**Background**

A public transport authority cleans its station concourses at night with walk-behind machines and can no longer staff every shift. It is tendering for an autonomous floor scrubber-dryer: a robot that wets, scrubs and dries hard floors, then returns to a docking station. Passengers may still be present. Cleaners with no technical training look after it.

**Goals**

- Scrub and dry in one pass, over a path at least 350 mm wide and at 1,000 m² an hour.
- Work for three hours on a charge, from a 24 V supply, drawing 620 W on average.
- Carry 30 L of clean water, and take back what it lays down.
- Climb and descend 1:12 ramps with 30 L of water aboard.
- Stop short of people, obstacles and downward steps on a wet floor.
- Let one person clean or change the brushes, squeegee, filters and battery without tools.
- Roll by hand when it has no power.

**Constraints**

- At most 1,100 mm long, 650 mm wide and 1,000 mm high over everything, to pass the stations' doors.
- At most 130 kg with empty tanks, for the tail lift.
- The top bears 300 N where someone leans on it.
- The existing dock gives 29 V and 30 A through two contacts, 40 mm apart and 152 mm above the floor. Their midpoint is 95 mm left of the machine's centre line. It supplies water through a G1/2 coupling and catches dirty water underneath.
- Emergency stop to EN ISO 13850.
- Splash water and neutral detergents.
- 200 machines a year, from a workshop that works sheet metal and machines small parts. Its deburring tumbler takes pieces up to 300 mm long; longer edges are finished by hand.

## Design

**What the floor and the ramp ask for**

I budget 100 kg dry. Adding up the pieces gives nearer 115 kg, so I size for 145 kg with 30 L aboard. On a 1:12 ramp the slope takes 145 x 9.81 x 0.083 = 118 N. I allow 60 N more for rolling and the tools' usual drag, 178 N in all. For 1,000 m² an hour at 0.75 m/s the path must be at least 370 mm wide.

**Keeping the driven wheels on the ground**

Two driven wheels near the middle let the robot turn on the spot. Casters at both ends steady it. If all six wheels were rigid, a 1:12 ramp's foot under the driven wheels would leave them about 15 mm in the air: the front caster, 378 mm ahead, stands 31 mm up. Sprung drive wheels would cure that, but their grip wouldn't grow with the water aboard.

So each drive wheel shares a rocker with a rear caster. The pivot is 89 mm behind the axle and 266 mm ahead of the caster's wheel, so the tyre takes 266/355, three quarters, of the pivot's load. The ramp's whole angle is 4.8°, and the rocker turns 5° each way.

Each 200 mm wheel needs 178/2 x 0.1 = 8.9 N m. A 150 W motor gives 0.48 N m, and through a 30:1 planetary gearbox 0.48 x 30 x 0.9 = 13 N m. The pair of tyres carries an estimated 720 N on the ramp, so the floor must offer a friction of 178/720 = 0.25.

Two 6004 bearings, 26 mm between centres, carry the wheel 13 mm outside the outer one. At 365 N on the tyre that bearing sees 365 x 39/26 = 550 N, far below its static rating of about 5 kN. The rocker is milled from aluminium and faced on both sides to 20 mm, so gearbox and bearings line up.

**Water high, battery low**

Low tanks would be steadier. But between the chassis at 231 mm and the lidar's slit at 361 mm there are only 130 mm: 500 x 480 x 130 mm is 31 L for clean and dirty water together. The battery goes there instead, and two tanks of 500 x 240 x 320 mm stand side by side above the slit. Dirty water then drains by gravity.

The tanks are rotationally moulded polyethylene, which suits 200 a year and large hollow shapes. At 100 mbar a flat 500 x 320 mm side would carry 1,600 N, so the sides are fluted and the recovery tank's walls are 6 mm, against 4 mm on the clean one.

**Two discs instead of one**

One 394 mm disc would take 394 mm of length. Two 200 mm discs, staggered by 66 mm, take 266 mm for the same path and overlap by 6 mm, so no strip is missed in straight travel. A right turn tighter than about 2 m can leave one a few millimetres wide. They turn opposite ways.

The deck hangs on four links that keep it level. An actuator lifts it 50 mm. Going down, its pin slides on through the deck's bridge and loads a 1.7 N/mm spring: about 103 N, plus roughly 98 N of deck weight. With 100 N a disc, friction of 0.4 and a radius of 90 mm, each needs 3.6 N m; a 120 W motor with a 15:1 gearbox gives 5 N m. Magnets hold the discs, and short pins drive them.

**Leaving the floor dry**

The squeegee trails behind the drive wheels, 470 mm between its ends, 38 mm beyond the scrubbed path on each side. On a plain hinged arm it would tip about 16° while the middle of its front blade rose 40 mm. Two parallel links keep its pitch at every height, and the upper one is a turnbuckle that sets it. It also swings 15° and rolls 2.5° to follow turns and floor.

The rear blade's tips turn forward and close on the front blade's ends. Air then enters through seven notches of 5 x 6 mm, 210 mm² in all. I expect about 12 L/s from the 300 W turbine, which is 57 m/s through them; this is to be tested.

The lift must overcome 45 N of weight and spring, plus suction. At 60 mbar on 147 cm² that is 88 N, 133 N together. With every notch blocked it is 192 N against the actuator's 200 N, which is thin; a stronger actuator must replace it.

**A body without large tools**

The chassis is a folded 3 mm steel tray with welded ribs and lugs. Pillars sawn from aluminium bar carry an aluminium tank shelf and top frame. This keeps the slit open and needs no large welding jig above the chassis.

Moulded sides 880 mm long would need tools that 200 machines can't repay. Laser-cut 2 mm aluminium with 45° bends needs none. Blanks over 300 mm are brushed by hand before bending and coating.

The hood is vacuum-formed ABS with 3° of draft. Its rear corners drop 166 mm below the top, too deep to form with it, so they are injection moulded in aluminium tools. Three folded bows under the hood carry a leaning person.

**Stopping, and starting again**

The drives can brake with 260 N: 1.8 m/s² at 145 kg. From the motors' full 1.05 m/s that takes 0.31 m, and about 0.36 m with reaction time. The front drop sensors see the floor 440 mm ahead of the casters. Down a 1:12 ramp, though, slope leaves 142 N of braking, and the same stop would take about 0.6 m. So the safety controller cuts the drives above 0.8 m/s everywhere, and the robot works at 0.75 m/s so as not to trip it. A safety lidar and a pressure-sensitive bumper cover the front.

The stop button removes drive torque, closes the spring brakes and opens the contactor. Only a separate reset restarts the machine. A lever behind the rear door frees both brakes through Bowden cables.

**Bought parts, cables and hoses**

Gearmotors, actuators, wheels, casters, discs, turbine, pump, valves, battery and sensors are bought. The pack is 25.6 V and 80 Ah.

Cables pass the battery on its left, tied to two rails, so it slides out to the right. The fuses and the battery's plugs sit behind one door. Moving parts get slack loops. Suction and waste hoses are 32 mm in bore; the nozzles are fed by 8 mm tube.

**Building and servicing it**

The chassis is welded and coated first. Front casters, bench-built rockers, the brush deck and the squeegee's mount follow from below. Slit floor, shelf, electronics, tanks and top frame are stacked on top, then the skin.

The squeegee and battery go in after the skin, the way the user changes them. Two hand nuts free the squeegee, which slides out through a flap. Socket screws in its straps would call for a key at every change of blades, so twelve M4 thumb screws hold them. Their heads, 16 mm across and 3.5 mm thick, stay within the squeegee's outline and so pass the flap's opening; at the rear they leave 13 mm beside the rollers' bracket for a finger. A strap and its blade then come off downward. Two thumb screws free the battery, and four free each tank lid.

**Check against the brief**

- Path and rate: the path is met, 394 mm. The rate isn't shown: at the 0.75 m/s that the speed limit leaves, it is 0.394 x 0.75 x 3,600 = 1,064 m² an hour, before turns and overlap between passes. With more than 24 mm of overlap it falls under 1,000; how closely the robot steers is to be tested, and if it needs more, the discs must be wider. The body leaves about 83 mm unscrubbed along a wall.
- Drying: to be tested.
- Three hours at 620 W: a new pack holds enough, 1,860 of 2,048 Wh. An ageing pack will lose this. It must grow to 1,860/0.8 = 2,325 Wh to serve until a fifth is lost, at some cost in mass; whether it still fits between the pillars and the battery door's rear post is open. The 620 W is to be measured, and will probably be exceeded: turbine 300, discs 167, drives 50, pump and valve 26 and electronics about 60 make 603 W before the motors' losses. The turbine or the brush pressure must be turned down to suit.
- Water: 30 L clean fits, about 290 mm up the 320 mm tank; the level at which the float valve shuts is to be tested. Recovery is missed: it shuts off at an estimated 27 L. The recovery tank must be at least 30 mm taller, as a litre takes 290/30 = 9.7 mm. That leaves nothing over, so the level at which its float shuts must be measured before the height is set; the bands, hoses and cables above it have to follow.
- Ramp: torque is met, 13 against 8.9 N m. Grip on wet floors is to be tested.
- Stopping: on the level the drives are set to 1 m/s², which stops it from 0.8 m/s in 0.36 m, inside the sensors' 0.44 m. With an estimated 692 N on the tyres that needs a friction of 145 x 1/692 = 0.21. Down a 1:12 ramp the stop takes 0.37 m and all 260 N, and so 260/692 = 0.38, as the spring brakes do everywhere. Both are to be tested on wet floors. Missed for obstacles lower than the lidar's slit, 361 mm up, which are left to depth cameras that aren't safety-rated, and to the bumper, which acts only on contact. Behind, only sonars and a 0.3 m/s limit protect people. Safety lidars must be added low in the front and at the rear; their heights, fields and room, beside the dock's contacts and behind the rear door, have to be worked out. Steps behind aren't covered for certain: the drop sensors there lead the casters' wheels by 71 mm, for a stop of 60 mm, but by only 21 mm until the casters have swung round. Reversing must start slower; how slowly is open.
- Care without tools: met for taking out and refitting brushes, squeegee, filters and battery, and for taking off and fitting squeegee blades. Whether the blades' thumb screws stay tight is to be tested. Missed for the squeegee's rollers: they are set higher as the blades wear, and setting them down again for new ones takes a key and a spanner. Fasteners turned by hand must replace theirs; their hold under the rollers' load and their room beside the thumb screws have to be checked.
- Rolling by hand: the brakes can be freed; the effort is to be tested. Without power the self-locking actuators leave the tools down, and the discs alone drag with about 201 x 0.4 = 80 N, so a way to raise them by hand is needed.
- Size: met, 978 x 560 x 900 mm.
- Mass: not shown yet. The estimate of 115 kg, to which the larger pack adds 16 x 277/2,048 = 2 kg, and the taller tank and the lidars about 1 kg, comes to 118 of 130 kg; to be weighed before release.
- Leaning: a bow sees 61 MPa with 300 N at its middle, and 91 MPa with it where the flange ends, 133 mm off centre; 5052-H32 yields at 193 MPa. Whether the 2 mm web buckles there is to be tested. The ABS between the bows, and behind the last one where the screen sits, is to be tested.
- Dock: the contacts' places and the G1/2 coupling are met. The contacts lie 25 mm behind the bumper's front, so reaching them over it is to be tested, as is draining. The buyer has to say how far the dock's contacts stand out, and where its coupling and drain lie.
- Emergency stop: contactor and separate reset are provided; assessment is to be done.
- Splash and detergent: to be tested. Bare aluminium in the squeegee relies on neutral detergent.

The model below doesn't have the larger pack, the taller recovery tank, the added safety lidars, the stronger squeegee actuator, a way to raise the tools by hand or the rollers' hand-turned fasteners yet. It can't be released without them.

design.py (build123d, millimetres) builds the pieces and their assembly, and ends with product, the parts list, where each made piece names the folder of its shop programs. Its other words: bodies: what moves as one, the first standing still; joins: how the copies of a body hold; joints: a tree, each at 0 in the pose drawn; stops: copies that meet at the end of a range; loops: pins that close a linkage; couples: gears, screws, belts and cables; rolls: how it runs on the floor; springs: their two ends; cables: drawn only; order: each copy with the way it comes from, and how far; show: about six seconds of the product at work; along: threaded on before the wire is fixed; slings: cloth or cord fast to two bodies; carries: the load of its use; yearly: how many are made in a year; spec: the ratings, loads, sizes and flows of such a product; drives: what moves each axis; tools: tool points with their payload. Part 1 of 6:

FILE: design.py
"""D3 autonomous floor scrubber. x runs rearward from the front face, the left side is -y."""

from collections import defaultdict
from functools import partial
from math import asin, atan2, cos, degrees, hypot, radians, sin, sqrt, tan

from build123d import *


LEFT, RIGHT = SIDES = (-1, 1)
UP, DOWN, FRONT, REAR = (0, 0, 1), (0, 0, -1), (-1, 0, 0), (1, 0, 0)
CLEAR = {3: 3.4, 4: 4.5, 5: 5.5, 6: 6.6, 8: 9, 10: 11}  # clearance holes, ISO 273
PITCH = {3: 0.5, 4: 0.7, 5: 0.8, 6: 1, 8: 1.25, 10: 1.5}
CLINCH_HOLE = {4: 5.4, 5: 6.4, 6: 8.7}
STANDOFF_HOLE, INSERT_HOLE = 4.2, 6
LEAD = 0.5  # lead-in chamfers
EDGE_BREAK = 0.3  # panels and other long blanks are brushed in the flat, before bending and coating; their edges are drawn square

# Skin
LENGTH, HALF, BEVEL = 880, 270, 32
SKIN, SKIN_BEND, GAP = 2, 3, 1.5
SKIRT_Z, PANEL_TOP, PANEL_PEAK = 27, 789, 808
WRAP_Y, END_HALF, END_SCREW_Y = 150, 210, 182
SLIT_Z, SLIT_END = (361, 386), (625, 605)
SEAM_X, SEAM_KNEE_Z, SEAM_FOOT_X, SEAM_SLOT, SEAM_SLOT_TOP, SEAM_STRIP = 629, 709, 295, 9, 762, 100
HATCH_X, HATCH_TOP, NOTCH_FOOT, NOTCH_SHOULDER, NOTCH_Z = (168, 604), 228, 22, 62, 62
TOP_SCREW_X, TOP_SCREW_Z = (116, 603, 645, 727), 772
SONAR_D, SONAR_PITCH, SIDE_SONAR, CORNER_SONAR_Z = 16, 45, (435, 520), 490
GRILLE_Z, GRILLE_PITCH, GRILLE_SLOT, GRILLE_RISE, GRILLE_ROWS, GRILLE_HALF, GRILLE_SPINE = 394, 28, 11, 20, 13, 190, 6
LIGHT_Y, LIGHT_W, LIGHT_H, LIGHT_WALL = 204, 12, 8, 1.5
REAR_LIGHT_Z, FRONT_LIGHT_Z = (365, 785), (505, 745)
TAIL_LAMP_Y, TAIL_LAMP_Z = 170, (655, 755)
LAMP_LEAD_Z, LAMP_LEAD_HOLE, BUMPER_LEAD_Y = (700, 675), 5, 60
BUMPER_Z, BUMPER_H, BUMPER_OUT, BUMPER_HALF, BUMPER_SCREW_Y = 55, 44, 38, 245, (-120, 0, 120)  # it meets a wall 16 before anything else does
MAGNET_D, MAGNET_T, HATCH_MAGNET_IN, HATCH_MAGNET_Z = 15, 3, 13, (85, 205)
HOOK_W, HOOK_L, HOOK_FOOT, HOOK_WINDOW = 12, 12, 16, (13, 8)
FLAP_X, FLAP_TOP, FLAP_MAGNET_Z = (648, 830), 112, (50, 98)  # low in the right side, where the squeegee slides out
BATTERY_DOOR_X, BATTERY_DOOR_MAGNET_Z, POST_FOOT = (HATCH_X[0], 700), (255, 315), 24  # over the right hatch; behind it lie all fuses and the battery
DOOR_MAGNET_Y, DOOR_MAGNET_Z, DOOR_EYE = 190, (85, 180), 7.6

# Hood, dropped corners and handle
HOOD_TOP, HOOD_T, HOOD_OUT, HOOD_CORNER, HOOD_SLOPE, HOOD_BLEND = 876, 3, 10, 59, 47, (10, 25)
HOOD_DRAFT, EAR_DRAFT = 3, 3  # the upright walls lean so that they leave their tools, and the mould's halves shut on each other without galling
HOOD_SKIRT_Z, HOOD_CREASE_Z, HOOD_WAIST_X = (783, 802), (852, 836), (611, 647)
HOOD_SEAM_X = (766, 808, 845)  # where the seam to the dropped corner leaves the skirt, the crease and the top
EAR_Y, EAR_OUT, EAR_TOP, EAR_BOTTOM, EAR_REAR, EAR_ROUND, EAR_WALL = 214, 9, 881, 710, 938, 14, 3
EAR_FOOT_X, EAR_FACET_X, EAR_FACET_Y, EAR_HEEL_Z, EAR_BROW_X = 829, 846, 226, 734, (862, 912)
EAR_SCREW_X, EAR_SCREW_Z, EAR_BOSS, EAR_BOSS_L, BOSS_DRAFT, BOSS_ROOT = 903, (762, 830), 11, 45, 0.55, 1
HEADER_TOP = HOOD_TOP - HOOD_T - MAGNET_T
HANDLE_X, HANDLE_Z, HANDLE_WALL = (914, 934), (790, 850), 2
HINGE_Y, HINGE_AXIS, HINGE_W, HINGE_LEAF, HINGE_SCREW_PITCH, HINGE_SCREW_Z, HOOD_OPENS = 175, (-18, 783), 50, 6, 26, 763, 93
LEAF_RISE, HINGE_ARM_W, HINGE_ARM_X, BUTTON_BACKER = 26, (80, 30), (70, 330), 120
STAY_X, STAY_SAG, STAY_W, STAY_T, STAY_END = (35, 300), (190, 722), 20, 1.5, 12
SCREEN_AT, SCREEN_CUT, SCREEN_ROUND, STOP_AT, RESET_AT, STOP_HOLE = (725, -50), (156, 236), 8, (760, 150), (670, 150), 22.3
HOOD_LIP, BOW_X, BOW_FLANGE, BOW_DEPTH, BOW_LEG_Y, FOOT_D, FOOT_T = 20, (190, 390, 590), 20, 36, 252, 10, 3
HOOD_END = LENGTH + SKIN + HOOD_LIP  # the fingers lift the hood by this lip

# Frame
PLATE, LUG_T, CHEEK_T = 3, 4, 6
DECK_Z, FLOOR_Z, SHELF_Z, ROOF_Z = 231, SLIT_Z[0], 391, 790  # top faces of chassis, slit floor, tank shelf and top frame
FRAME_HALF, FRAME_END_HALF, FRAME_CORNER, FLANGE = HALF - SKIN - MAGNET_T, 232, 38, 30
APRON_Z, APRON_SCREW_Z, APRON_LEG_Z, POST_W = 36, (110, 205), 70, 28
RIB_H, GUSSET_L = 35, 90
DECK_WINDOWS = [((416, 516), (-148, 148)), ((535, 593), (-94, 94))]  # the battery's tray closes them
FLOOR_T, FLOOR_END = 1.5, 678
PILLAR_D, PILLAR_TAP = 20, 22
MIDDLE_PILLAR = (384, 120)
LOW_PILLARS = [(125, 0), *[(x, s * y) for x, y in (MIDDLE_PILLAR, (660, 235)) for s in SIDES]]
HIGH_PILLARS = [(x, s * 235) for x in (60, 835) for s in SIDES]

# Casters and drive wheels
CASTER_AT = {FRONT: (72, 198), REAR: (805, 194)}  # the front pair stands under the chassis, the rear pair under the tails of the wheel arms
CASTER_D, CASTER_TRAIL, CASTER_H, CASTER_HOLES, BRACKET_L, BRACKET_W, BRACKET_WINDOW = 75, 25, 108, (45, 60), 76, 122, (40, 70)
TAIL_Z, TAIL_BRACKET_L, TAIL_SCREW_PITCH = (120, 144), 80, 50
AXLE_X, WHEEL_D, WHEEL_W, TRACK, WHEEL_PCD = 475, 200, 50, 430, 60
AXLE_Z = WHEEL_D / 2
# Each wheel arm is a rocker: three quarters of what its pivot carries rest on the tyre, and the rest on the rear caster, so grip grows with the water aboard.
ARM_Y, ARM_T, ARM_L, ARM_BOSS, ARM_WAIST, ARM_SWING = 163, 20, 89, 42, 20, 5  # the foot or the crest of a 1:12 ramp takes 4 degrees
PIVOT_X, PIVOT_Z = AXLE_X + ARM_L, AXLE_Z
PIVOT_PIN, PIVOT_SEAT, PIVOT_HUB_D, PIVOT_HUB_L, PIVOT_BUSH_L, PIVOT_BOLT_L = 16, 24, 28, 66, 11, 90
HORN_W, BUFFER_ARM, BUFFER_H, RIB_GAP = 26, 101, 15, 74
RIB_X, AXLE_RIB_X = 365, [PIVOT_X + s * (RIB_GAP + PLATE) / 2 for s in SIDES]
GEAR_D, GEAR_L, GEAR_PCD, GEAR_SPIGOT, GEAR_PILOT, GEAR_COLLAR, GEAR_SHAFT, GEAR_SHAFT_L, GEAR_KEY = 76, 54, 64, 42, 3, 4, 12, 22, 4
DRIVE_MOTOR_L, BRAKE_L, ENCODER_L, BRUSH_MOTOR_L, DRIVE_RATIO, BRUSH_RATIO = 54, 25, 15, 90, 30, 15
BEARING_BORE, BEARING_D, BEARING_W, BEARING_GAP = 20, 42, 12, 14  # 6004
SEAL_BORE, SEAL_D, SEAL_W = 25, 35, 7  # DIN 3760
HOUSING_D, HOUSING_FLANGE, HUB_D, SEAL_SLEEVE_L, HUB_FLANGE, HUB_PILOT, WHEEL_WEB, WHEEL_KEY, END_FLOAT = 52, 8, 76, 11, 8, 40, 6, 6, 0.2
BEARINGS_L = 2 * BEARING_W + BEARING_GAP
HUB_WASHER_D, HUB_WASHER_T = 34, 6
HUB_L = HUB_FLANGE + WHEEL_WEB + 4
BIG_PIN, SMALL_PIN, BUSH_FLANGE = 12, 8, 1  # ISO 7379 shoulders; the bushes are 2 larger outside
RELEASE_AT, RELEASE_ARM, RELEASE_L, RELEASE_TURN, RELEASE_CABLE_Y = (815, 0, 204), 20, 70, 35, 8  # the lever that frees both brakes, behind the rear door
BRAKE_LEVER_IN, BRAKE_LEVER_L, BRAKE_LEVER_TURN, BRAKE_ANCHOR = 12, 46, 15, 22

# Brush deck
BRUSH_X, BRUSH_STAGGER, BRUSH_Y, BRUSH_D, BRUSH_TOP = 261, 33, 97, 200, 44
BRUSH_SPAN, BRUSH_ANGLE = 2 * hypot(BRUSH_STAGGER, BRUSH_Y), degrees(atan2(BRUSH_Y, BRUSH_STAGGER))
PAN_Z, PAN_R, RIM_R, RIM_T, RIM_H, RUBBER = 65, 115, 111, 2, 22, 3
SPLASH_Z, SPLASH_T, SPLASH_SLIT, SPLASH_SLITS = 4, 1.5, (1, 30), 7  # slit into flaps, which bend outward as the brushes wear
BRUSH_HUB_D, BRUSH_PILOT, BRUSH_PIN_R, DOWEL_D, DOWEL_L, NOZZLE_R = 70, 30, 25, 6, 12, 52
PILOT_LAND, PILOT_L, PILOT_TIP, PILOT_RECESS, PIN_SLOT, PIN_SLOT_W = 2, 12, 20, 16, 15, 8
LINK_Y, LINK_T, LINK_W, LINK_RUN, LINK_Z, LINK_SAG = 144, 6, 22, 125, (130, 175), 12
DECK_LIFT, DECK_PRESS = 50, 30  # above and below new bristles: 18 of wear, and 12 for flex and for the foot of a ramp
LINK_X = BRUSH_X - LINK_RUN
LINK_L, LINK_TILT = hypot(LINK_RUN, LINK_SAG), degrees(atan2(LINK_SAG, LINK_RUN))
LINK_DROP, LINK_RISE = degrees(asin((DECK_PRESS + LINK_SAG) / LINK_L)) - LINK_TILT, degrees(asin((DECK_LIFT - LINK_SAG) / LINK_L)) + LINK_TILT
BRIDGE_Z, BRIDGE_L, BRIDGE_W, BRIDGE_SLOT, LIFT_PIN, LIFT_PIN_L = 95, 56, 44, (-1, 7.5), 10, 80
ROD_Z, ROD_D, ACTUATOR_EARS = BRIDGE_Z - PLATE + LIFT_PIN_L, 20, 52
DECK_SPRING_D, DECK_SPRING_WIRE, DECK_SPRING_FREE, DECK_SPRING_COILS, SEAT_T, SEAT_H = 32, 2.5, 103, 8, 3, 20  # 1.7 N/mm: 103 N on new brushes, 53 N at the end of the travel
DECK_SPRING_L, DECK_FLOAT = (ROD_Z - BRIDGE_Z - 2 * h for h in (SEAT_T, SEAT_H))  # the seats meet before the spring goes solid

# Squeegee
SWING_X, SWING, SWING_STOP_R = 555, 15, 30
SIDE_PLAY = 0.5  # at each end of the squeegee's pivots: the welded ribs, the folded fork and the rod ends scatter in width
BLOCK_X, BLOCK_W, BLOCK_H, KING_PIN_DEPTH, KING_PIN_TAP = [PIVOT_X + s * (RIB_GAP / 2 - BUSH_FLANGE - SIDE_PLAY) for s in SIDES], 30, 70, 20, 18
ROLL_Z, ROLL, ROLL_STOP_R, STOP_PIN_OUT = 199, 2.5, 22, 5
FORK = 25  # half of the link's outside width, and of its pins' shoulders
YOKE_Z, YOKE_W, YOKE_X, SQUEEGEE_LIFT = (76, 144), 2 * (FORK - LUG_T - BUSH_FLANGE - SIDE_PLAY), (523, 598), 40
TILT_X, TILT_Z, TILT_RUN, PITCH_RISE, TILT_LINK_W = 535, 94, 119, 30, 24  # two parallel links keep the blades' pitch at every height; the upper one is a turnbuckle that sets it
POST_X, POST_PIN_Z, POST_T, POST_SCREW_Y = TILT_X + TILT_RUN, TILT_Z - SQUEEGEE_LIFT / 2, 25, 12
TILT_L, TILT, PITCH_PIN_L = hypot(TILT_RUN, SQUEEGEE_LIFT / 2), 2 * degrees(atan2(SQUEEGEE_LIFT / 2, TILT_RUN)), 20
BLADE_X, BLADE_R, BLADE_HALF, BLADE_ANGLES = (671, 711), (830, 490), 235, ((2.7, 8.1, 13.5), (4.5, 13.5, 25))  # front, rear; the rear screws leave room for a finger beside the rollers
TIP_FROM, TIP_ANGLE, TIP_R = 25.5, 60, 30  # past its last screws the rear blade leaves its arc and turns forward, round the bar's bevelled ends
TIP_SQUEEZE, TIP_LAP, BAR_SHORT = 0.5, 6, 2  # each tip presses on the front blade's end and laps past it; the bar ends in a land just short of there
BAR_Z, STRAP_T, BLADE_SCREW_Z = (20, 45), 1.5, 33
MOUTH_X, MOUTH_D, STUD_AT, CARRIER_SCREW_AT = 691, 30, (687, 70), (682, 108)
ROLLER_AT, ROLLER_D, ROLLER_W, BLADE_BEND, ROLLER_SET = (720, 140), 40, 15, 3, (-2, 6)  # the rollers stay inside the rear casters' swivel, and are set higher in their slots as the blades wear
ROLLER_Z = ROLLER_D / 2 + BLADE_BEND  # the blades bend over until the rollers land; they are drawn straight
PRESS_X, PRESS_WEB_Z, PRESSER_W, PRESSER_SCREW_Y, PRESSER_SCREW_Z = 616, 50, 32, 9, 104
TOOL_SPRING_D, TOOL_SPRING_WIRE, TOOL_SPRING_FREE, TOOL_SPRING_COILS, TOOL_SPRING_L = 22, 1.8, 92, 10, 66  # 1.1 N/mm, 29 N as fitted; with its weight the squeegee bears 45 N
ROPE_AT, ROPE_Z, ROPE_SLACK, EYE_Z = (712, -40), 68, 25, 133  # the slack lets the squeegee swing and follow the floor

# Tanks, water and air
TANK_X, TANK_Y, TANK_L, TANK_W, TANK_H, TANK_R, TANK_EDGE = 390, 124, 500, 240, 320, 18, 12
TANK_WALLS = {LEFT: 4, RIGHT: 6}  # the recovery tank bears the turbine's vacuum
FLUTE_PITCH, FLUTES, FLUTE_W, FLUTE_DEPTH, FLUTE_ROUNDS, DIMPLE_R, DIMPLE_DEPTH = 95, 5, 36, 18, (14, 8), 30, 7
BAND_X, BAND_W, TANK_STOP_H = (-2 * FLUTE_PITCH, FLUTE_PITCH), 25, 40
LID_X, LID_SIZE, LID_T, LID_MOUTH, LID_SCREWS, LID_ROUND, MOUTH_ROUND = -FLUTE_PITCH / 2, (250, 184), 10, (210, 110), (2 * FLUTE_PITCH, 164), 14, 12
GASKET_LEDGE, GASKET_W, GASKET_T, LID_GAP, RIVET_NUT_D, RIVET_NUT_HEAD = 8, 10, 8, 5, 7, 12  # the rivet nuts' heads set the soft foam's squeeze, which follows the tank's top as the vacuum draws it in
RIVET_NUT_THREAD, RIVET_NUT_L, LID_SCREW_L = (8, 17), 19, 30  # below the tank's top: the thread begins behind the wall and the bulge, and the screw has 7 of it
BASKET_SIZE, BASKET_T, BASKET_RIM, BASKET_SLOT, BASKET_PITCH, BASKET_EYE = (198, 106, 76), 0.8, 8, (3, 36), 8, 40
SEAL_WASHER, SEAL_WASHER_SET, LEVEL_STEM = 2, 1.6, 27  # the rubber washers under the tanks' fittings, free and squeezed
TOP_PORT_D, ELBOW_H, ELBOW_THREAD, BACK_NUT_T, NUT_DEPTH, UNION_DEPTH, BEND_DROP = 33.2, 30, 25, 5, 15, 10, 42  # G1 ports
INLET_AT, INTAKE_AT, LEVEL_AT = (135, 0), (195, 56), (200, 55)  # on a tank's top, behind its lid
BIG_HOSE, SMALL_HOSE, FEED_HOSE, SPIGOT_L, SPIGOT_FLANGE, FEED_PITCH = (32, 38), (10, 16), (8, 12), 28, 5, 22
OUTLET_AT, FILL_AT, DRAIN_AT, DRAIN_BORE, FILL_THREAD = (-74, 34), (0, 284), (62, 19), 25, 21  # across and up, on a tank's end; the drain's bore is level with the floor
PUMP_X, PORT_H, DRAIN_X, SUCTION_X, OVERFLOW_AT, DRAIN_KNOB = 748, 30, 728, 704, (698, -145), 68
DUMP_AT, DUMP_END_Z, HOLDER_RUN, HOSE_END_Z, DRAIN_NECK = (835, 62), 45, 85, DECK_Z - FLANGE, 42
TURBINE_AT, TURBINE_FEET_R, TURBINE_H, MOUNT_H, EXHAUST_AT, MUFFLER_KNEE, MUFFLER_L = (800, 135), 82, 160, 15, (-48, -52), 52, 60

# Electrics
BATTERY_X, BATTERY_SIZE, TRAY_T, TRAY_H, TRAY_PLAY = 527, (240, 420, 118), 1.5, 18, 1
LEDGE_L, LEDGE_OUT, LEDGE_H, LEDGE_SLOPE, CLAMP_L, CLAMP_FOOT, CLAMP_SCREW_PITCH = 100, 14, 18, 15, 80, 28, 44  # a hold-down ledge on each end of the battery
PACK_PLUG_X, PACK_PLUG, PACK_PLUG_Z = -100, (18, 28), {"data": 25, "minus": 52, "plus": 77, "charge": 102}  # on its right end
LIDAR_X, LIDAR_Z, LIDAR_PORTS, CAMERA_X, CAMERA_RISE, CAMERA_HOLES, WINDOW, WINDOW_T = 55, 298, (14, 37), 33, 40, 45, (96, 24), 1.5
CONTACT_AT, CONTACT_PITCH, CONTACT_BLOCK, CONTACT_ROUND, CONTACT_SCREWS, ISOLATOR_AT = (-95, 152), 40, (110, 50, 10), 8, 90, (110, 152)
BOX_X, BOX_Y, BOX_TOP, BOX_DEPTH, BOX_FOOT, BOX_RIM = 790, (-216, 11), ROOF_Z - PLATE, 72, 26, 16
COVER_T, COVER_GAP, COVER_SCREW_Z, BOX_GROMMET_X, BOX_GROMMET_Z = 1.5, 2, (435, 585, 735), 838, (432, 690)
BOARD_T, BOARD_STANDOFF, BOARD_INSET = 1.6, 10, 5
BOARDS = {"Power board": ((-134, 478), (150, 120)), "Control board": ((-134, 615), (150, 90))}  # middle (y, z), size
SOCKET_ROWS = {"Power board": [(-46, 19, ["supply", *[name + end for name in ("turbine", "left brush", "right brush") for end in (" supply", "")]]),
                               (50, 22, ["pump", "water valve", "drain valve", "deck actuator", "squeegee actuator", "CAN"])],
               "Control board": [(-30, 22, ["left corner sonar", "right corner sonar", "safety controller", "drive controller", "power board", "supply"]),
                                 (30, 15, ["left side sonar", "left rear light", "clean level", "left front light", "right front light", "recovery level", "right side sonar", "computer", "right rear light"])]}  # height, pitch, names
SOCKETS = {board: {name: ((k - (len(names) - 1) / 2) * pitch, v) for v, pitch, names in rows for k, name in enumerate(names)} for board, rows in SOCKET_ROWS.items()}
BOX_WAY_X, BOX_WAY_Y, BOX_WAY_Z, BOX_WAY_H, WAY_ROUND = (808, 860), (-204, -6), 720, 30, 10
RAIL_X, RAIL_Y, RAIL_W, RAIL_H, RAIL_FOOT = (450, AXLE_RIB_X[1]), -254.5, 50, 124, 30
SENSOR_AT, SENSOR_DIP, SENSOR_SPLAY, SENSOR_RISE, SENSOR_SIZE, SENSOR_HOLES, REAR_SENSOR_AT = (48, 104), 32, 25, 34, (22, 40, 16), 28, (851, 239)
SENSOR_WINDOW_AT, SENSOR_WINDOW = (127, 238), (36, 22)


def seat(point, way, x=None):
    """A place whose z points along way."""
    return Location(Plane(origin=point, x_dir=x, z_dir=way))


def behind(places, grip):
    """The places of the nuts, grip behind those of their screws."""
    return [p * Pos(0, 0, -grip) * Rot(180, 0, 0) for p in places]


def circle_of(count, r, start=45, z=0):
    return [Rot(0, 0, start + 360 * k / count) * Pos(r, 0, z) for k in range(count)]


def grid_of(size, z=0):
    return [Pos(i * size[0] / 2, j * size[1] / 2, z) for i in SIDES for j in SIDES]


def box_wall(y, z, out=SKIN):
    return seat((BOX_X + out, y, z), REAR, (0, 1, 0))


# Bought units on two ears: place, distance between the ears' screws, and the sheet that takes them
EAR_T, FUSE_Y = 3, 208  # the fuses stand in a row behind the battery door
UNITS = {
    "Main fuse": (Pos(355, FUSE_Y, DECK_Z) * Rot(0, 0, 90), 76, "chassis"),
    "Logic fuse": (Pos(285, FUSE_Y, DECK_Z) * Rot(0, 0, 90), 76, "chassis"),
    "Charge fuse": (Pos(320, FUSE_Y, DECK_Z) * Rot(0, 0, 90), 76, "chassis"),
    "Fuse block": (Pos(235, FUSE_Y, DECK_Z) * Rot(0, 0, 90), 76, "chassis"),
    "Contactor": (Pos(120, 205, DECK_Z), 72, "chassis"),
    "Drive controller": (Pos(235, -205, DECK_Z), 140, "chassis"),
    "Return bar": (Pos(355, -215, DECK_Z) * Rot(0, 0, 90), 66, "chassis"),
    "Pump": (Pos(PUMP_X + 70, -141, DECK_Z) * Rot(0, 0, 90), 72, "chassis"),
    "Drain valve": (Pos(DRAIN_X, TANK_Y + DRAIN_AT[0], DECK_Z) * Rot(0, 0, 90), 76, "chassis"),
    "Deck actuator": (Pos(BRUSH_X, 0, DECK_Z) * Rot(0, 0, 90), ACTUATOR_EARS, "chassis"),
    "Squeegee actuator": (Pos(*ROPE_AT, DECK_Z) * Rot(0, 0, 90), ACTUATOR_EARS, "chassis"),
    "Computer": (Pos(78, 125, SHELF_Z) * Rot(0, 0, 90), 150, "shelf"),
    "Converter": (box_wall(-28, 478) * Rot(0, 0, 90), 90, "box"),
    "Safety relay": (box_wall(-28, 612) * Rot(0, 0, 90), 110, "box"),
}


def unit_screws(sheet=None, unit=None):
    return [place * Pos(s * pitch / 2, 0, EAR_T) for name, (place, pitch, on) in UNITS.items() if on == sheet or name == unit for s in SIDES]


# Where the screws sit
END_FACE = {FRONT: -SKIN, REAR: LENGTH + SKIN}
SIDE_SCREWS = {s: [seat((x, s * HALF, TOP_SCREW_Z), (0, s, 0)) for x in TOP_SCREW_X] for s in SIDES}
APRON_SCREWS = {end: [seat((x, s * END_SCREW_Y, z), end) for z in APRON_SCREW_Z for s in SIDES] for end, x in ((FRONT, -SKIN), (REAR, LENGTH))}  # the rear door hangs on its four heads
DOOR_MAGNETS = [seat((LENGTH, s * DOOR_MAGNET_Y, z), FRONT) for z in DOOR_MAGNET_Z for s in SIDES]
COVERS = [*[("Hatch", s, HATCH_X, HATCH_MAGNET_Z) for s in SIDES], ("Service flap", RIGHT, FLAP_X, FLAP_MAGNET_Z)]  # piece, side, opening, heights of its magnets
SHELF_SCREWS = {end: [seat((x, s * END_SCREW_Y, SHELF_Z + 15), end) for s in SIDES] for end, x in END_FACE.items()}
FLOOR_SCREWS = [seat((END_FACE[FRONT], s * END_SCREW_Y, FLOOR_Z - 16), FRONT) for s in SIDES]
GRILLE_SCREWS = [seat((END_FACE[REAR], s * END_SCREW_Y, TOP_SCREW_Z), REAR) for s in SIDES]
HINGE_SCREWS = [seat((-SKIN - HINGE_LEAF, s * HINGE_Y + k * HINGE_SCREW_PITCH / 2, HINGE_SCREW_Z), FRONT) for s in SIDES for k in SIDES]
HINGES = {s: Pos(HINGE_AXIS[0], s * HINGE_Y, HINGE_AXIS[1]) for s in SIDES}
LEAF_WALL = (-HOOD_OUT - HINGE_AXIS[0]) * cos(radians(HOOD_DRAFT))
LEAVES = {s: HINGES[s] * Rot(0, HOOD_DRAFT, 0) for s in SIDES}
LEAF_SCREWS = {s: [LEAVES[s] * seat((LEAF_WALL - HINGE_LEAF, k * HINGE_SCREW_PITCH / 2, LEAF_RISE), FRONT) for k in SIDES] for s in SIDES}
STAY_STUDS = [Pos(STAY_X[0], 0, ROOF_Z), seat((STAY_X[1], 0, HOOD_TOP - HOOD_T - LUG_T), DOWN)]  # on the top frame and on a hinge arm
BUMPER_SCREWS = [seat((0, y, BUMPER_Z), REAR) for y in BUMPER_SCREW_Y]
CONTACT_PLACE = seat((-SKIN, *CONTACT_AT), FRONT, (0, 1, 0))
CONTACT_BLOCK_SCREWS = [CONTACT_PLACE * Pos(s * CONTACT_SCREWS / 2, 0, CONTACT_BLOCK[2]) for s in SIDES]
HANDLE_SCREWS = [Pos(LENGTH - 34, y, ROOF_Z + PLATE) for y in (-180, -60, 60, 180)]
EAR_SCREWS = {s: [seat((EAR_SCREW_X, s * (EAR_Y - PLATE), z), (0, -s, 0)) for z in EAR_SCREW_Z] for s in SIDES}
SONARS = {s: [seat((SIDE_SONAR[0], s * (HALF - 2 * SKIN), SIDE_SONAR[1]), (0, s, 0), REAR),
              seat((LENGTH - BEVEL / 2, s * (HALF - BEVEL / 2), CORNER_SONAR_Z), (1, s, 0), UP) * Pos(0, 0, -SKIN)] for s in SIDES}
SONAR_HEADS = [p * Pos(k * SONAR_PITCH / 2, 0, 0) for s in SIDES for p in SONARS[s] for k in SIDES]
TRAY = Pos(BATTERY_X, 0, DECK_Z)
CLAMPS = {s: TRAY * Rot(0, 0, 90 - s * 90) for s in SIDES}
CLAMP_Y = BATTERY_SIZE[1] / 2 + LEDGE_OUT + 2  # the inside of a clamp's upright
BATTERY_SCREWS = {s: [CLAMPS[s] * Pos(k * CLAMP_SCREW_PITCH / 2, CLAMP_Y + CLAMP_FOOT / 2 + 2, SKIN) for k in SIDES] for s in SIDES}
RAILS, RAIL_HOLES = [Pos(x, RAIL_Y, DECK_Z) * Rot(0, 0, 180) for x in RAIL_X], [Pos(s * 14, 12 - RAIL_FOOT, SKIN) for s in SIDES]
RAIL_SCREWS = [rail * p for rail in RAILS for p in RAIL_HOLES]
TANK_STOPS = [Pos(TANK_X + x, 0, SHELF_Z) for x in BAND_X]
BAND_SCREWS = [Pos(TANK_X + x, s * (TANK_Y + TANK_W / 2), SHELF_Z + STRAP_T) for x in BAND_X for s in SIDES]
LIDAR_FEET = [Pos(LIDAR_X, s * 52, DECK_Z + PLATE) for s in SIDES]
# The rear ones lead their casters by 70; the safety controller holds it to 0.3 m/s in reverse, from which it stops in 60 at 1 m/s².
SENSOR_MOUNTS = [Pos(SENSOR_AT[0], s * SENSOR_AT[1], DECK_Z) * Rot(0, 0, -s * SENSOR_SPLAY) for s in SIDES]
SENSOR_FACE, SENSOR_FEET = Rot(0, -SENSOR_DIP, 0) * seat((0, 0, SENSOR_RISE), REAR, DOWN), [Pos(20, s * 12, SKIN) for s in SIDES]
DROP_SENSORS = {FRONT: [mount * SENSOR_FACE for mount in SENSOR_MOUNTS], REAR: [Pos(REAR_SENSOR_AT[0], s * REAR_SENSOR_AT[1], DECK_Z - PLATE) * Rot(0, 0, s * 45) for s in SIDES]}
SENSOR_THREADS = [Pos(0, s * SENSOR_HOLES / 2) for s in SIDES]
SENSOR_SCREWS = [mount * p for mount in SENSOR_MOUNTS for p in SENSOR_FEET]
DROP_SCREWS = [sensor * p * Pos(0, 0, PLATE) for sensor in DROP_SENSORS[REAR] for p in SENSOR_THREADS]
RELEASE_THREADS = [Pos(x, 0, DECK_Z - PLATE - RELEASE_AT[2]) for x in (-22, 10)]
RELEASE_SCREWS = [Pos(*RELEASE_AT) * p * Pos(0, 0, PLATE) for p in RELEASE_THREADS]
CAMERA_MOUNTS = [Pos(CAMERA_X, 0, SHELF_Z), Pos(CAMERA_X, 0, ROOF_Z - PLATE) * Rot(180, 0, 0)]
CAMERA_FEET = [Pos(20, s * 28, SKIN) for s in SIDES]
BOX_SCREWS, BOX_ROOF_SCREWS = ([Pos(x, y, z) for y in (-165, -40)] for x, z in ((BOX_X - 14, SHELF_Z + SKIN), (BOX_X + 26, ROOF_Z)))
COVER_X, COVER_Y = BOX_X + BOX_DEPTH + COVER_GAP, (BOX_Y[0] - BOX_RIM, BOX_Y[1] + BOX_RIM)
COVER_SCREWS = [seat((COVER_X + COVER_T, y + s * BOX_RIM / 2, z), REAR) for s, y in zip(SIDES, BOX_Y) for z in COVER_SCREW_Z]
BOX_GROMMETS = [seat((BOX_GROMMET_X, BOX_Y[1], z), (0, 1, 0)) for z in BOX_GROMMET_Z]
BOARD_HOLES = {name: [Pos(i * (size[0] / 2 - BOARD_INSET), j * (size[1] / 2 - BOARD_INSET), BOARD_T) for i in (-1, 0, 1) for j in SIDES] for name, (at, size) in BOARDS.items()}
BOARD_SCREWS = {name: [box_wall(*at, BOARD_STANDOFF) * p for p in BOARD_HOLES[name]] for name, (at, size) in BOARDS.items()}
TURBINE_FEET = [Pos(*TURBINE_AT, SHELF_Z) * p for p in circle_of(3, TURBINE_FEET_R, 60)]
BRUSHES = {s: Pos(BRUSH_X + s * BRUSH_STAGGER, s * BRUSH_Y, 0) for s in SIDES}
NOZZLES = [BRUSHES[s] * Pos(-NOZZLE_R, 0, PAN_Z) for s in SIDES]
PAN = Pos(BRUSH_X, 0, 0) * Rot(0, 0, BRUSH_ANGLE)
RIM_SCREW_Z = PAN_Z - PLATE - RIM_H / 2
RIM_SCREWS = [*[seat((k * BRUSH_SPAN / 3, s * RIM_R, RIM_SCREW_Z), (0, s, 0)) for s in SIDES for k in SIDES],
              *[seat((s * (BRUSH_SPAN / 2 + RIM_R), 0, RIM_SCREW_Z), (s, 0, 0)) for s in SIDES]]
BLADE_SEATS = [[Pos(x - r, 0, BLADE_SCREW_Z) * Rot(0, 0, s * angle) * seat((r, 0, 0), (way, 0, 0)) for s in SIDES for angle in angles]
               for x, r, angles, way in zip(BLADE_X, BLADE_R, BLADE_ANGLES, SIDES)]
TANKS = {s: Pos(TANK_X, s * TANK_Y, SHELF_Z) for s in SIDES}
OUTLET_PORT, DRAIN_PORT = (seat((TANK_L / 2, *at), REAR) for at in (OUTLET_AT, DRAIN_AT))
FILL_PORT = seat((-TANK_L / 2, *FILL_AT), FRONT, UP)
FILL_PLACE = seat((-SKIN, -TANK_Y + FILL_AT[0], SHELF_Z + FILL_AT[1]), FRONT)
SUCTION_Y, ELBOW_Z = 87, SHELF_Z + TANK_H + SEAL_WASHER_SET + ELBOW_H
DRAIN_Y, MUFFLER_AT = TANK_Y + DRAIN_AT[0], (TURBINE_AT[0] + EXHAUST_AT[0], TURBINE_AT[1] + EXHAUST_AT[1] - MUFFLER_KNEE)
STRAINER_Y, VALVE_Y = -TANK_Y + OUTLET_AT[0], -85

# Ways for cables and hoses: x, y, diameter
GROMMET, SMALL_GROMMET, FRONT_WAY, MOTOR_WAY, REAR_WAY, LIDAR_WAY, HOOD_WAYS = 30, 12, (130, 100), (386, 60), (850, -28), (96, 0), [(30, 110), (30, -80)]
DECK_GROMMETS = [*[(x, s * y) for x, y in (FRONT_WAY, MOTOR_WAY) for s in SIDES], REAR_WAY]
LAMP_LEADS = {REAR: [seat((END_FACE[REAR], s * y, z), REAR) for s in SIDES for y, z in ((LIGHT_Y, LAMP_LEAD_Z[0]), (LIGHT_Y, LAMP_LEAD_Z[1]), (TAIL_LAMP_Y, LAMP_LEAD_Z[1]))],
              FRONT: [seat((END_FACE[FRONT], s * LIGHT_Y, LAMP_LEAD_Z[0]), FRONT) for s in SIDES]}
BUMPER_LEAD = seat((0, BUMPER_LEAD_Y, BUMPER_Z), REAR)
HOSE_WAYS = [(SUCTION_X, SUCTION_Y, 46), (*OVERFLOW_AT, 44), (*MUFFLER_AT, 46)]
CHASSIS_WAYS = [*[(*at, GROMMET) for at in DECK_GROMMETS], *HOSE_WAYS, (PUMP_X, VALVE_Y, 46), (PUMP_X, STRAINER_Y, 52), (DRAIN_X, DRAIN_Y, DRAIN_NECK + 2), (DRAIN_X + DRAIN_KNOB, DRAIN_Y, 32)]
SHELF_WAYS = [(*LIDAR_WAY, GROMMET), *HOSE_WAYS, (PUMP_X, STRAINER_Y, 24)]


# Sketches and features that many pieces share

def outline(points, r=0):
    """A polygon; a third number in a point, or else r, rounds that corner."""
    with BuildSketch() as sketch:
        with BuildLine():
            Polyline([p[:2] for p in points], close=True)
        make_face()
        for p in points:
            if radius := p[2] if len(p) > 2 else r:
                fillet(sketch.vertices().sort_by_distance((p[0], p[1], 0))[0], radius)
    return sketch.sketch


def folded(points, t, r=None):
    """Section of a sheet folded along points, with its thickness to their left; r is the inside radius, or a point's third number."""
    ways = [(Vector(b[:2]) - Vector(a[:2])).normalized() for a, b in zip(points, points[1:])]
    near, far = [], []
    for p, a, b in zip(points, [ways[0], *ways], [*ways, ways[-1]]):
        q = Vector(p[:2]) + Vector(-a.Y - b.Y, a.X + b.X) * (t / (1 + a.dot(b)))
        turn, inside = a.cross(b).Z, p[2] if len(p) > 2 else r or t
        radii = (0, 0) if abs(turn) < 1e-6 else (inside + t, inside) if turn > 0 else (inside, inside + t)
        near.append((p[0], p[1], radii[0]))
        far.append((q.X, q.Y, radii[1]))
    return outline(near + far[::-1])


def rectangle(us, vs, r=0):
    return outline([(us[0], vs[0]), (us[1], vs[0]), (us[1], vs[1]), (us[0], vs[1])], r)


def about(half, middle=0):
    return middle - half, middle + half


def along_x(sketch, xs, mode=Mode.ADD):
    """Extrudes a sketch in (y, z)."""
    extrude(Plane.YZ.offset(xs[0]) * sketch, xs[1] - xs[0], dir=(1, 0, 0), mode=mode)


def along_y(sketch, ys, mode=Mode.ADD):
    """Extrudes a sketch in (x, z)."""
    extrude(Plane.XZ.offset(-ys[0]) * sketch, ys[1] - ys[0], dir=(0, 1, 0), mode=mode)


def along_z(sketch, zs, mode=Mode.ADD):
    """Extrudes a sketch in (x, y)."""
    extrude(Plane.XY.offset(zs[0]) * sketch, zs[1] - zs[0], dir=(0, 0, 1), mode=mode)


def block(xs, ys, zs, r=0, mode=Mode.ADD):
    along_z(rectangle(xs, ys, r), zs, mode)


def turned(profile, mode=Mode.ADD):
    """Revolves a profile in (r, z) about z."""
    revolve(Plane.XZ * outline(profile), Axis.Z, mode=mode)


def boss(places, d, zs, mode=Mode.ADD):
    with Locations(*[p * Pos(0, 0, (zs[0] + zs[1]) / 2) for p in places]):
        Cylinder(d / 2, abs(zs[1] - zs[0]), mode=mode)


def rod(d, zs, mode=Mode.ADD):
    boss([Pos()], d, zs, mode)


def hexagon(flats, zs, mode=Mode.ADD):
    with BuildSketch() as sketch:
        RegularPolygon(flats / 2, 6, major_radius=False)
    along_z(sketch.sketch, zs, mode)


def holes(places, d, depth=20):
    with Locations(*places):
        Hole(d / 2, depth)


def tap_drill(m):
    return round(m - PITCH[m] + 0.01, 1)


def tapped(places, m, depth):
    """Blind threads, drilled three pitches deeper."""
    boss(places, m, (-depth, 1), Mode.SUBTRACT)
    boss(places, tap_drill(m), (-depth - 3 * PITCH[m], 0), Mode.SUBTRACT)


def flat(points, z=0):
    return [Pos(p[0], p[1], z) for p in points]


def sleeve(bore, d, length, lead=0):
    """A plain ring, standing on z = 0."""
    with BuildPart() as part:
        rod(d, (0, length))
        rod(bore, (0, length), Mode.SUBTRACT)
        if lead:
            chamfer(part.edges().filter_by(GeomType.CIRCLE), lead)
    return part.part


def opposite(piece):
    """The right-hand piece of a left-hand one."""
    with BuildPart() as part:
        add(piece)
        mirror(about=Plane.XZ, mode=Mode.REPLACE)
    return part.part


def pan(top, t, half, side_z, end_z):
    """A frame sheet over the whole body, with its four edges folded up or down to side_z and end_z."""
    face, way = (top, 1) if side_z < top else (top - t, -1)
    along_x(folded([(half, side_z), (half, face), (-half, face), (-half, side_z)][::way], t), (FRAME_CORNER, LENGTH - FRAME_CORNER))
    along_y(folded([(LENGTH - SKIN, end_z), (LENGTH - SKIN, face), (SKIN, face), (SKIN, end_z)][::way], t), about(FRAME_END_HALF))


def hat(half, height, foot, t):
    """Section of a strap over something 2 x half wide, with a foot on each side."""
    return folded([(-half - foot, 0), (-half, 0), (-half, height), (half, height), (half, 0), (half + foot, 0)], t)


# Skin

def side_sheet():
    """The whole left side before it is parted: flat, with a bevel and a return at each end."""
    plan = [(0, -WRAP_Y), (0, BEVEL - HALF), (BEVEL, -HALF), (LENGTH - BEVEL, -HALF), (LENGTH, BEVEL - HALF), (LENGTH, -WRAP_Y)]
    along_z(folded(plan, SKIN, SKIN_BEND), (SKIRT_Z, PANEL_PEAK))


def side_holes():
    holes(SIDE_SCREWS[LEFT], CLEAR[5])
    holes(SONAR_HEADS, SONAR_D + 0.4, 5)
    holes(DOOR_MAGNETS, MAGNET_D + 2, 5)
    # Open slots in the returns: with its dropped corner off and the end screws slackened a side slides off, and the end panels and the hood stay on
    end_screws = [*FLOOR_SCREWS, *GRILLE_SCREWS, *APRON_SCREWS[FRONT], *SHELF_SCREWS[FRONT], *SHELF_SCREWS[REAR]]
    for places, width in ((end_screws, CLEAR[5]), (APRON_SCREWS[REAR], CLEAR[4]), (HINGE_SCREWS, CLEAR[6]), (LAMP_LEADS[FRONT] + LAMP_LEADS[REAR], LAMP_LEAD_HOLE + 2)):
        for x, y, z in (p.position for p in places if p.position.Y < 0):
            with BuildSketch() as slot:
                SlotCenterPoint((-WRAP_Y, z), (y, z), width)
            along_x(slot.sketch, about(12, x), Mode.SUBTRACT)


def seam(way):
    """The seam's front (-1) or rear (1) edge, from the slit upward."""
    edge, slot, slant = SEAM_X + way * GAP, SEAM_X + way * SEAM_SLOT / 2, way * GAP * sqrt(2)
    knee = SEAM_KNEE_Z + (slot - SEAM_X - slant) * (SEAM_KNEE_Z - SLIT_Z[1]) / (SEAM_X - SEAM_FOOT_X)
    return [(SEAM_FOOT_X + slant, SLIT_Z[1], max(way, 0) * 0.5), (slot, knee), (slot, SEAM_SLOT_TOP - 3), (edge, SEAM_SLOT_TOP)]


PANEL_REAR = [(HATCH_X[1], SKIRT_Z - 1), (LENGTH + 1, SKIRT_Z - 1), (LENGTH + 1, PANEL_TOP), (EAR_FOOT_X, PANEL_TOP), (HOOD_SEAM_X[1], PANEL_PEAK), (SEAM_X + GAP, PANEL_PEAK), *seam(1)[::-1],
              (SLIT_END[1], SLIT_Z[1], 8), (SLIT_END[0], SLIT_Z[0], 2)]
PANEL_FRONT = [(-1, SLIT_Z[0]), (-1, SKIRT_Z - 1), (HATCH_X[0], SKIRT_Z - 1)]


def side_panel(points):
    with BuildPart() as part:
        side_sheet()
        along_y(outline(points), (-HALF - 1, 0), Mode.INTERSECT)
        side_holes()
    return part.part


def make_left_panel():
    return side_panel([*PANEL_FRONT, (HATCH_X[0], HATCH_TOP, 3), (HATCH_X[1], HATCH_TOP, 3), *PANEL_REAR])


def make_right_panel():
    # The battery door parts the right side in two
    with BuildPart() as part:
        add(opposite(side_panel([*PANEL_REAR, (BATTERY_DOOR_X[1], SLIT_Z[0], 3), (BATTERY_DOOR_X[1], HATCH_TOP, 3), (HATCH_X[1], HATCH_TOP, 2)])))
        along_y(rectangle(FLAP_X, (0, FLAP_TOP), 3), about(5, HALF), Mode.SUBTRACT)
    return part.part


def make_right_front_panel():
    return opposite(side_panel([*PANEL_FRONT, (BATTERY_DOOR_X[0], SLIT_Z[0], 2)]))


def make_left_upper_panel():
    return side_panel([(-1, SLIT_Z[1]), *seam(-1), (SEAM_X - GAP, PANEL_PEAK), (HOOD_WAIST_X[0], PANEL_TOP), (-1, PANEL_TOP)])


def make_right_upper_panel():
    return opposite(make_left_upper_panel())


def make_seam_strip():
    """Bonded behind both panels of a side; its orange shows in the seam."""
    half, low = SEAM_STRIP / 2, SLIT_Z[1] + 2
    with BuildPart() as part:
        along_z(outline([(SEAM_FOOT_X - half, low), (SEAM_FOOT_X + half, low), (SEAM_X + half / 2, SEAM_KNEE_Z - half / 2), (SEAM_X + half / 2, SEAM_SLOT_TOP),
                         (SEAM_X - half / 2, SEAM_SLOT_TOP), (SEAM_X - half / 2, SEAM_KNEE_Z + half / 2)], 3), about(SKIN / 2))
        holes([Pos(SIDE_SONAR[0] + s * SONAR_PITCH / 2, SIDE_SONAR[1]) for s in SIDES], SONAR_D + 0.4)
    return part.part

def make_hatch():
    x0, x1, top = HATCH_X[0] + GAP, HATCH_X[1] - GAP, HATCH_TOP - GAP
    with BuildPart() as part:
        along_z(outline([(x0, SKIRT_Z), (x0 + NOTCH_FOOT, SKIRT_Z, 12), (x0 + NOTCH_SHOULDER, NOTCH_Z, 15), (x1 - NOTCH_SHOULDER, NOTCH_Z, 15),
                         (x1 - NOTCH_FOOT, SKIRT_Z, 12), (x1, SKIRT_Z), (x1, top), (x0, top)], 2), about(SKIN / 2))
    return part.part


def make_service_flap():
    # Unclamped and drawn back 44, the squeegee slides out through it
    with BuildPart() as part:
        block((FLAP_X[0] + GAP, FLAP_X[1] - GAP), (SKIRT_Z, FLAP_TOP - GAP), about(SKIN / 2), 2)
    return part.part


def make_battery_door():
    # It comes off by hand like the hatches
    with BuildPart() as part:
        block((BATTERY_DOOR_X[0] + GAP, BATTERY_DOOR_X[1] - GAP), (HATCH_TOP + GAP, SLIT_Z[0] - GAP), about(SKIN / 2), 2)
    return part.part


def posts(xs):
    """Where a hatch or flap has its magnets and hooks, and the chassis its legs."""
    return [x - s * HATCH_MAGNET_IN for x, s in zip(xs, SIDES)]


def hook_height(magnets):
    return (sum(magnets) - HOOK_FOOT) / 2


def hook_window(x, magnets):
    """The hook rests on its lower edge."""
    sill = hook_height(magnets) - 0.1
    return rectangle(about(HOOK_WINDOW[0] / 2, x), (sill, sill + HOOK_WINDOW[1]))


def make_hatch_hook():
    # Bonded behind a hatch, its tongue rests in a leg of the chassis and carries the weight
    with BuildPart() as part:
        along_x(folded([(0, HOOK_L), (0, 0), (HOOK_FOOT, 0)], SKIN), about(HOOK_W / 2))
    return part.part


def end_sheet(end, zs):
    along_x(rectangle(about(END_HALF), zs, 2), about(SKIN / 2, END_FACE[end] - end[0] * SKIN / 2))


def make_rear_panel():
    """A door that is pulled off by its lower edge. Behind it lie the brake release, the squeegee's nuts, the dump hose and the strainer's bowl."""
    with BuildPart() as part:
        end_sheet(REAR, (SKIRT_Z, SLIT_Z[0]))
        holes(APRON_SCREWS[REAR], DOOR_EYE)
    return part.part


def make_grille():
    rise = GRILLE_RISE / 50
    with BuildPart() as part:
        end_sheet(REAR, (SLIT_Z[0] + 0.5, PANEL_TOP))
        with BuildSketch() as slots:
            for row in range(GRILLE_ROWS):
                z = GRILLE_Z + row * GRILLE_PITCH
                reach = GRILLE_HALF if z + rise * GRILLE_HALF < TAIL_LAMP_Z[0] - GRILLE_SLOT else TAIL_LAMP_Y - 16
                reach = min(reach, (TOP_SCREW_Z - GRILLE_SLOT - z) / rise)
                for s in SIDES:
                    inner = GRILLE_SPINE / 2 + GRILLE_SLOT / 2
                    SlotCenterPoint((s * (inner + reach - GRILLE_SLOT / 2) / 2, z + rise * (inner + reach - GRILLE_SLOT / 2) / 2), (s * inner, z + rise * inner), GRILLE_SLOT)
        along_x(slots.sketch, about(5, LENGTH), Mode.SUBTRACT)
        holes(SHELF_SCREWS[REAR] + GRILLE_SCREWS, CLEAR[4])
        holes(LAMP_LEADS[REAR], LAMP_LEAD_HOLE)
    return part.part


def make_front_panel():
    with BuildPart() as part:
        end_sheet(FRONT, (SKIRT_Z, SLIT_Z[0]))
        holes(APRON_SCREWS[FRONT] + FLOOR_SCREWS + BUMPER_SCREWS, CLEAR[4])
        along_x(rectangle(about(CONTACT_PITCH / 2 + 14, CONTACT_AT[0]), about(14, CONTACT_AT[1]), 6), about(5), Mode.SUBTRACT)
        holes(CONTACT_BLOCK_SCREWS, CLINCH_HOLE[4])
        holes([BUMPER_LEAD], LAMP_LEAD_HOLE)
        holes([seat((0, *ISOLATOR_AT), FRONT)], STOP_HOLE)
        for s in SIDES:  # the drop sensors look out here
            along_x(rectangle(about(SENSOR_WINDOW[0] / 2, s * SENSOR_WINDOW_AT[0]), about(SENSOR_WINDOW[1] / 2, SENSOR_WINDOW_AT[1]), 6), about(5), Mode.SUBTRACT)
    return part.part


def make_front_upper_panel():
    with BuildPart() as part:
        end_sheet(FRONT, (SLIT_Z[1], PANEL_TOP))
        for mount in CAMERA_MOUNTS:
            along_x(rectangle(about(WINDOW[0] / 2), about(WINDOW[1] / 2, (mount * Pos(0, 0, CAMERA_RISE)).position.Z), 8), about(5), Mode.SUBTRACT)
        holes(SHELF_SCREWS[FRONT], CLEAR[4])
        holes(HINGE_SCREWS, CLEAR[5])
        holes(LAMP_LEADS[FRONT], LAMP_LEAD_HOLE)
        holes([FILL_PLACE], FILL_THREAD + 0.5)  # G1/2
    return part.part


def make_camera_window():
    with BuildPart() as part:
        block(about(WINDOW[0] / 2 + 7), about(WINDOW[1] / 2 + 7), (0, WINDOW_T), 8)
    return part.part


def light_section():
    w, t = LIGHT_W / 2, LIGHT_WALL
    return outline([(-w, 0), (t - w, 0), (t - w, LIGHT_H - t, 2), (w - t, LIGHT_H - t, 2), (w - t, 0), (w, 0), (w, LIGHT_H, 2 + t), (-w, LIGHT_H, 2 + t)])


def light_strip(zs):
    with BuildPart() as part:
        along_x(light_section(), about((zs[1] - zs[0]) / 2))
    return part.part


def make_rear_light():
    return light_strip(REAR_LIGHT_Z)


def make_front_light():
    return light_strip(FRONT_LIGHT_Z)


def hood_section(crease, low, inset):
    """Across the hood's left edge, in (y, z): skirt, crease, slope and the start of the top."""
    side, inner = -HALF - HOOD_OUT, -HALF - HOOD_OUT + HOOD_CORNER - 2
    foot, knee = (Vector(side + (z - HOOD_SKIRT_Z[0]) * tan(radians(HOOD_DRAFT)), z) for z in (low, crease))
    shoulder = Vector(side + HOOD_SLOPE, HOOD_TOP)
    ways = [(knee - foot).normalized(), (shoulder - knee).normalized(), Vector(1, 0)]
    bends = [p + Vector(a.Y + b.Y, -a.X - b.X) * (inset / (1 + a.dot(b))) for p, a, b in zip((knee, shoulder), ways, ways[1:])]
    return outline([(foot.X + inset / cos(radians(HOOD_DRAFT)), low), *[(p.X, p.Y, r - inset) for p, r in zip(bends, HOOD_BLEND)], (inner, HOOD_TOP - inset), (inner, low)])


def hood_body(inset, low, rear):
    """The hood's solid shape, inset from its outside: one section run round the front, dipping at the waist."""
    high_section, low_section = (hood_section(z, low, inset) for z in HOOD_CREASE_Z)
    x, y = HOOD_CORNER - HOOD_OUT, HOOD_CORNER - HALF - HOOD_OUT
    with BuildPart() as part:
        along_x(high_section, (x, HOOD_WAIST_X[0]))
        loft([Plane.YZ.offset(at) * section for at, section in zip(HOOD_WAIST_X, (high_section, low_section))], ruled=True)
        along_x(low_section, (HOOD_WAIST_X[1], rear))
        revolve(Plane.YZ.offset(x) * high_section, Axis((x, y, 0), DOWN), 90)
        extrude(Pos(x - y, y, 0) * (Plane.XZ * high_section), -y, dir=(0, 1, 0))
        block((x - 2, rear + 4), (y - 2, 4), (low, HOOD_TOP - inset), 2)
        split(bisect_by=Plane.XZ, keep=Keep.TOP)
        split(bisect_by=Plane.YZ.offset(rear), keep=Keep.BOTTOM)
        mirror(about=Plane.XZ)
    return part.part


def hood_edge(gap=0):
    """The line that the hood's skirt is trimmed to, in (x, z)."""
    line = [(-HOOD_OUT - 10, HOOD_SKIRT_Z[0], 0), (HOOD_WAIST_X[0], HOOD_SKIRT_Z[0], 20), (HOOD_WAIST_X[1], HOOD_SKIRT_Z[1], 20), (HOOD_SEAM_X[0], HOOD_SKIRT_Z[1], 10),
            (HOOD_SEAM_X[1], HOOD_CREASE_Z[1] - 6, 10), (HOOD_END + 8, HOOD_CREASE_Z[1] - 6, 0)]
    return [(x, z - gap, r) for x, z, r in line]


def hood_plan(gap=0):
    """The line that the hood's left rear corner is trimmed to, in (x, y)."""
    crease, shoulder = Vector(HOOD_SEAM_X[1] + gap, -HALF - 5), Vector(HOOD_SEAM_X[2] + gap, 1 - EAR_Y)
    outside = crease + (crease - shoulder) / 2
    return [(outside.X, outside.Y), (shoulder.X, shoulder.Y, 12), (HOOD_END + 18, shoulder.Y), (HOOD_END + 18, outside.Y)]


def make_hood():
    with BuildPart() as part:
        add(hood_body(0, HOOD_SKIRT_Z[0], HOOD_END))
        add(hood_body(HOOD_T, HOOD_SKIRT_Z[0] - 1, HOOD_END + 1), mode=Mode.SUBTRACT)
        along_y(outline([*hood_edge(), (HOOD_END + 8, EAR_BOTTOM), (-HOOD_OUT - 10, EAR_BOTTOM)]), about(HALF + 20), Mode.SUBTRACT)
        for s in SIDES:
            along_z(outline([(x, s * y, *r) for x, y, *r in hood_plan()]), (EAR_BOTTOM, EAR_TOP), Mode.SUBTRACT)
        block(about(SCREEN_CUT[0] / 2, SCREEN_AT[0]), about(SCREEN_CUT[1] / 2, SCREEN_AT[1]), about(10, HOOD_TOP), SCREEN_ROUND, Mode.SUBTRACT)
        holes(flat([STOP_AT, RESET_AT], HOOD_TOP), STOP_HOLE)  # 22 mm controls, IEC 60947-5-1
        holes(LEAF_SCREWS[LEFT] + LEAF_SCREWS[RIGHT], CLEAR[5])
    return part.part


def ear_core():
    """The dropped corner's facets, EAR_ROUND inside its surface."""
    side, crease, draft = -HALF - EAR_OUT, HOOD_CREASE_Z[1], Vector(0, -tan(radians(EAR_DRAFT)), 0)
    facet = Vector(-side - EAR_FACET_Y, EAR_FACET_X - EAR_REAR).normalized()
    facets = [((0, side, crease + 2), (0, crease + 2 - EAR_TOP, HOOD_SLOPE - 2)),  # the hood's slope, carried on
              ((EAR_FACET_X, side, 0), facet),
              ((EAR_FACET_X, side, crease - 16), facet + Vector(0, 0, 0.32))]
    rim = [((0, EAR_TOP), (0, 1)), ((EAR_BROW_X[0], EAR_TOP), (sin(radians(15)), cos(radians(15)))),
           ((EAR_BROW_X[1], HEADER_TOP - 3), (EAR_TOP - crease, EAR_REAR - EAR_BROW_X[1] + 12)), ((EAR_REAR, 0), (1, 0)),
           ((EAR_REAR, EAR_HEEL_Z), (EAR_HEEL_Z - EAR_BOTTOM, LENGTH - 10 - EAR_REAR)), ((0, EAR_BOTTOM), (0, -1)),
           ((EAR_FOOT_X, EAR_BOTTOM), (EAR_BOTTOM - HOOD_SKIRT_Z[1], HOOD_SEAM_X[0] - EAR_FOOT_X))]  # in (x, z)
    facets += [((x, -EAR_Y, z), Vector(u, 0, w).normalized() + draft) for (x, z), (u, w) in rim]
    with BuildPart() as part:
        block((HOOD_SEAM_X[0] - 30, EAR_REAR), (side + EAR_ROUND, 20 - EAR_Y), (EAR_BOTTOM, EAR_TOP))
        for point, normal in facets:
            split(bisect_by=Plane(origin=point, z_dir=normal).offset(-EAR_ROUND), keep=Keep.BOTTOM)
    return part.part


def ear_body(radius):
    with BuildPart() as part:
        add(ear_core())
        offset(amount=radius, kind=Kind.ARC)
    return part.part


def make_left_corner():
    # The dropped corner of the top is a moulding of its own: the formed hood can't be drawn so deep
    free, plan, taper = 0.5, hood_plan(GAP), EAR_BOSS_L * tan(radians(BOSS_DRAFT))
    with BuildPart() as part:
        add(ear_body(EAR_ROUND))
        with BuildPart(mode=Mode.SUBTRACT):
            add(ear_body(EAR_ROUND - EAR_WALL))
            with BuildPart(mode=Mode.SUBTRACT):
                with Locations(*[p * Pos(0, 0, -PLATE - EAR_BOSS_L / 2) for p in EAR_SCREWS[LEFT]]):
                    Cone(EAR_BOSS / 2 + taper, EAR_BOSS / 2, EAR_BOSS_L)
                    Cone(INSERT_HOLE / 2 - taper, INSERT_HOLE / 2, EAR_BOSS_L, mode=Mode.SUBTRACT)
        split(bisect_by=Plane.XZ.offset(EAR_Y), keep=Keep.TOP)
        fillet([e for e in part.faces().filter_by(GeomType.CONE).edges() if e.geom_type != GeomType.LINE and e.center().Y < -EAR_Y - EAR_WALL], BOSS_ROOT)
        along_z(outline([(0, -HALF - free), (LENGTH - BEVEL + free, -HALF - free), (LENGTH + free, BEVEL - HALF - free), (LENGTH + free + 5, 0), (0, 0)]), (EAR_BOTTOM - 1, PANEL_PEAK + 2), Mode.SUBTRACT)
        with BuildPart(mode=Mode.SUBTRACT):
            along_z(outline([(0, plan[0][1]), *plan[:3], (plan[2][0], 0), (0, 0)]), (EAR_BOTTOM, EAR_TOP + 1))
            along_y(outline([*hood_edge(GAP), (HOOD_END + 8, EAR_TOP + 2), (-HOOD_OUT - 10, EAR_TOP + 2)]), (plan[0][1] - 1, 1), Mode.INTERSECT)
    return part.part


def make_right_corner():
    return opposite(make_left_corner())
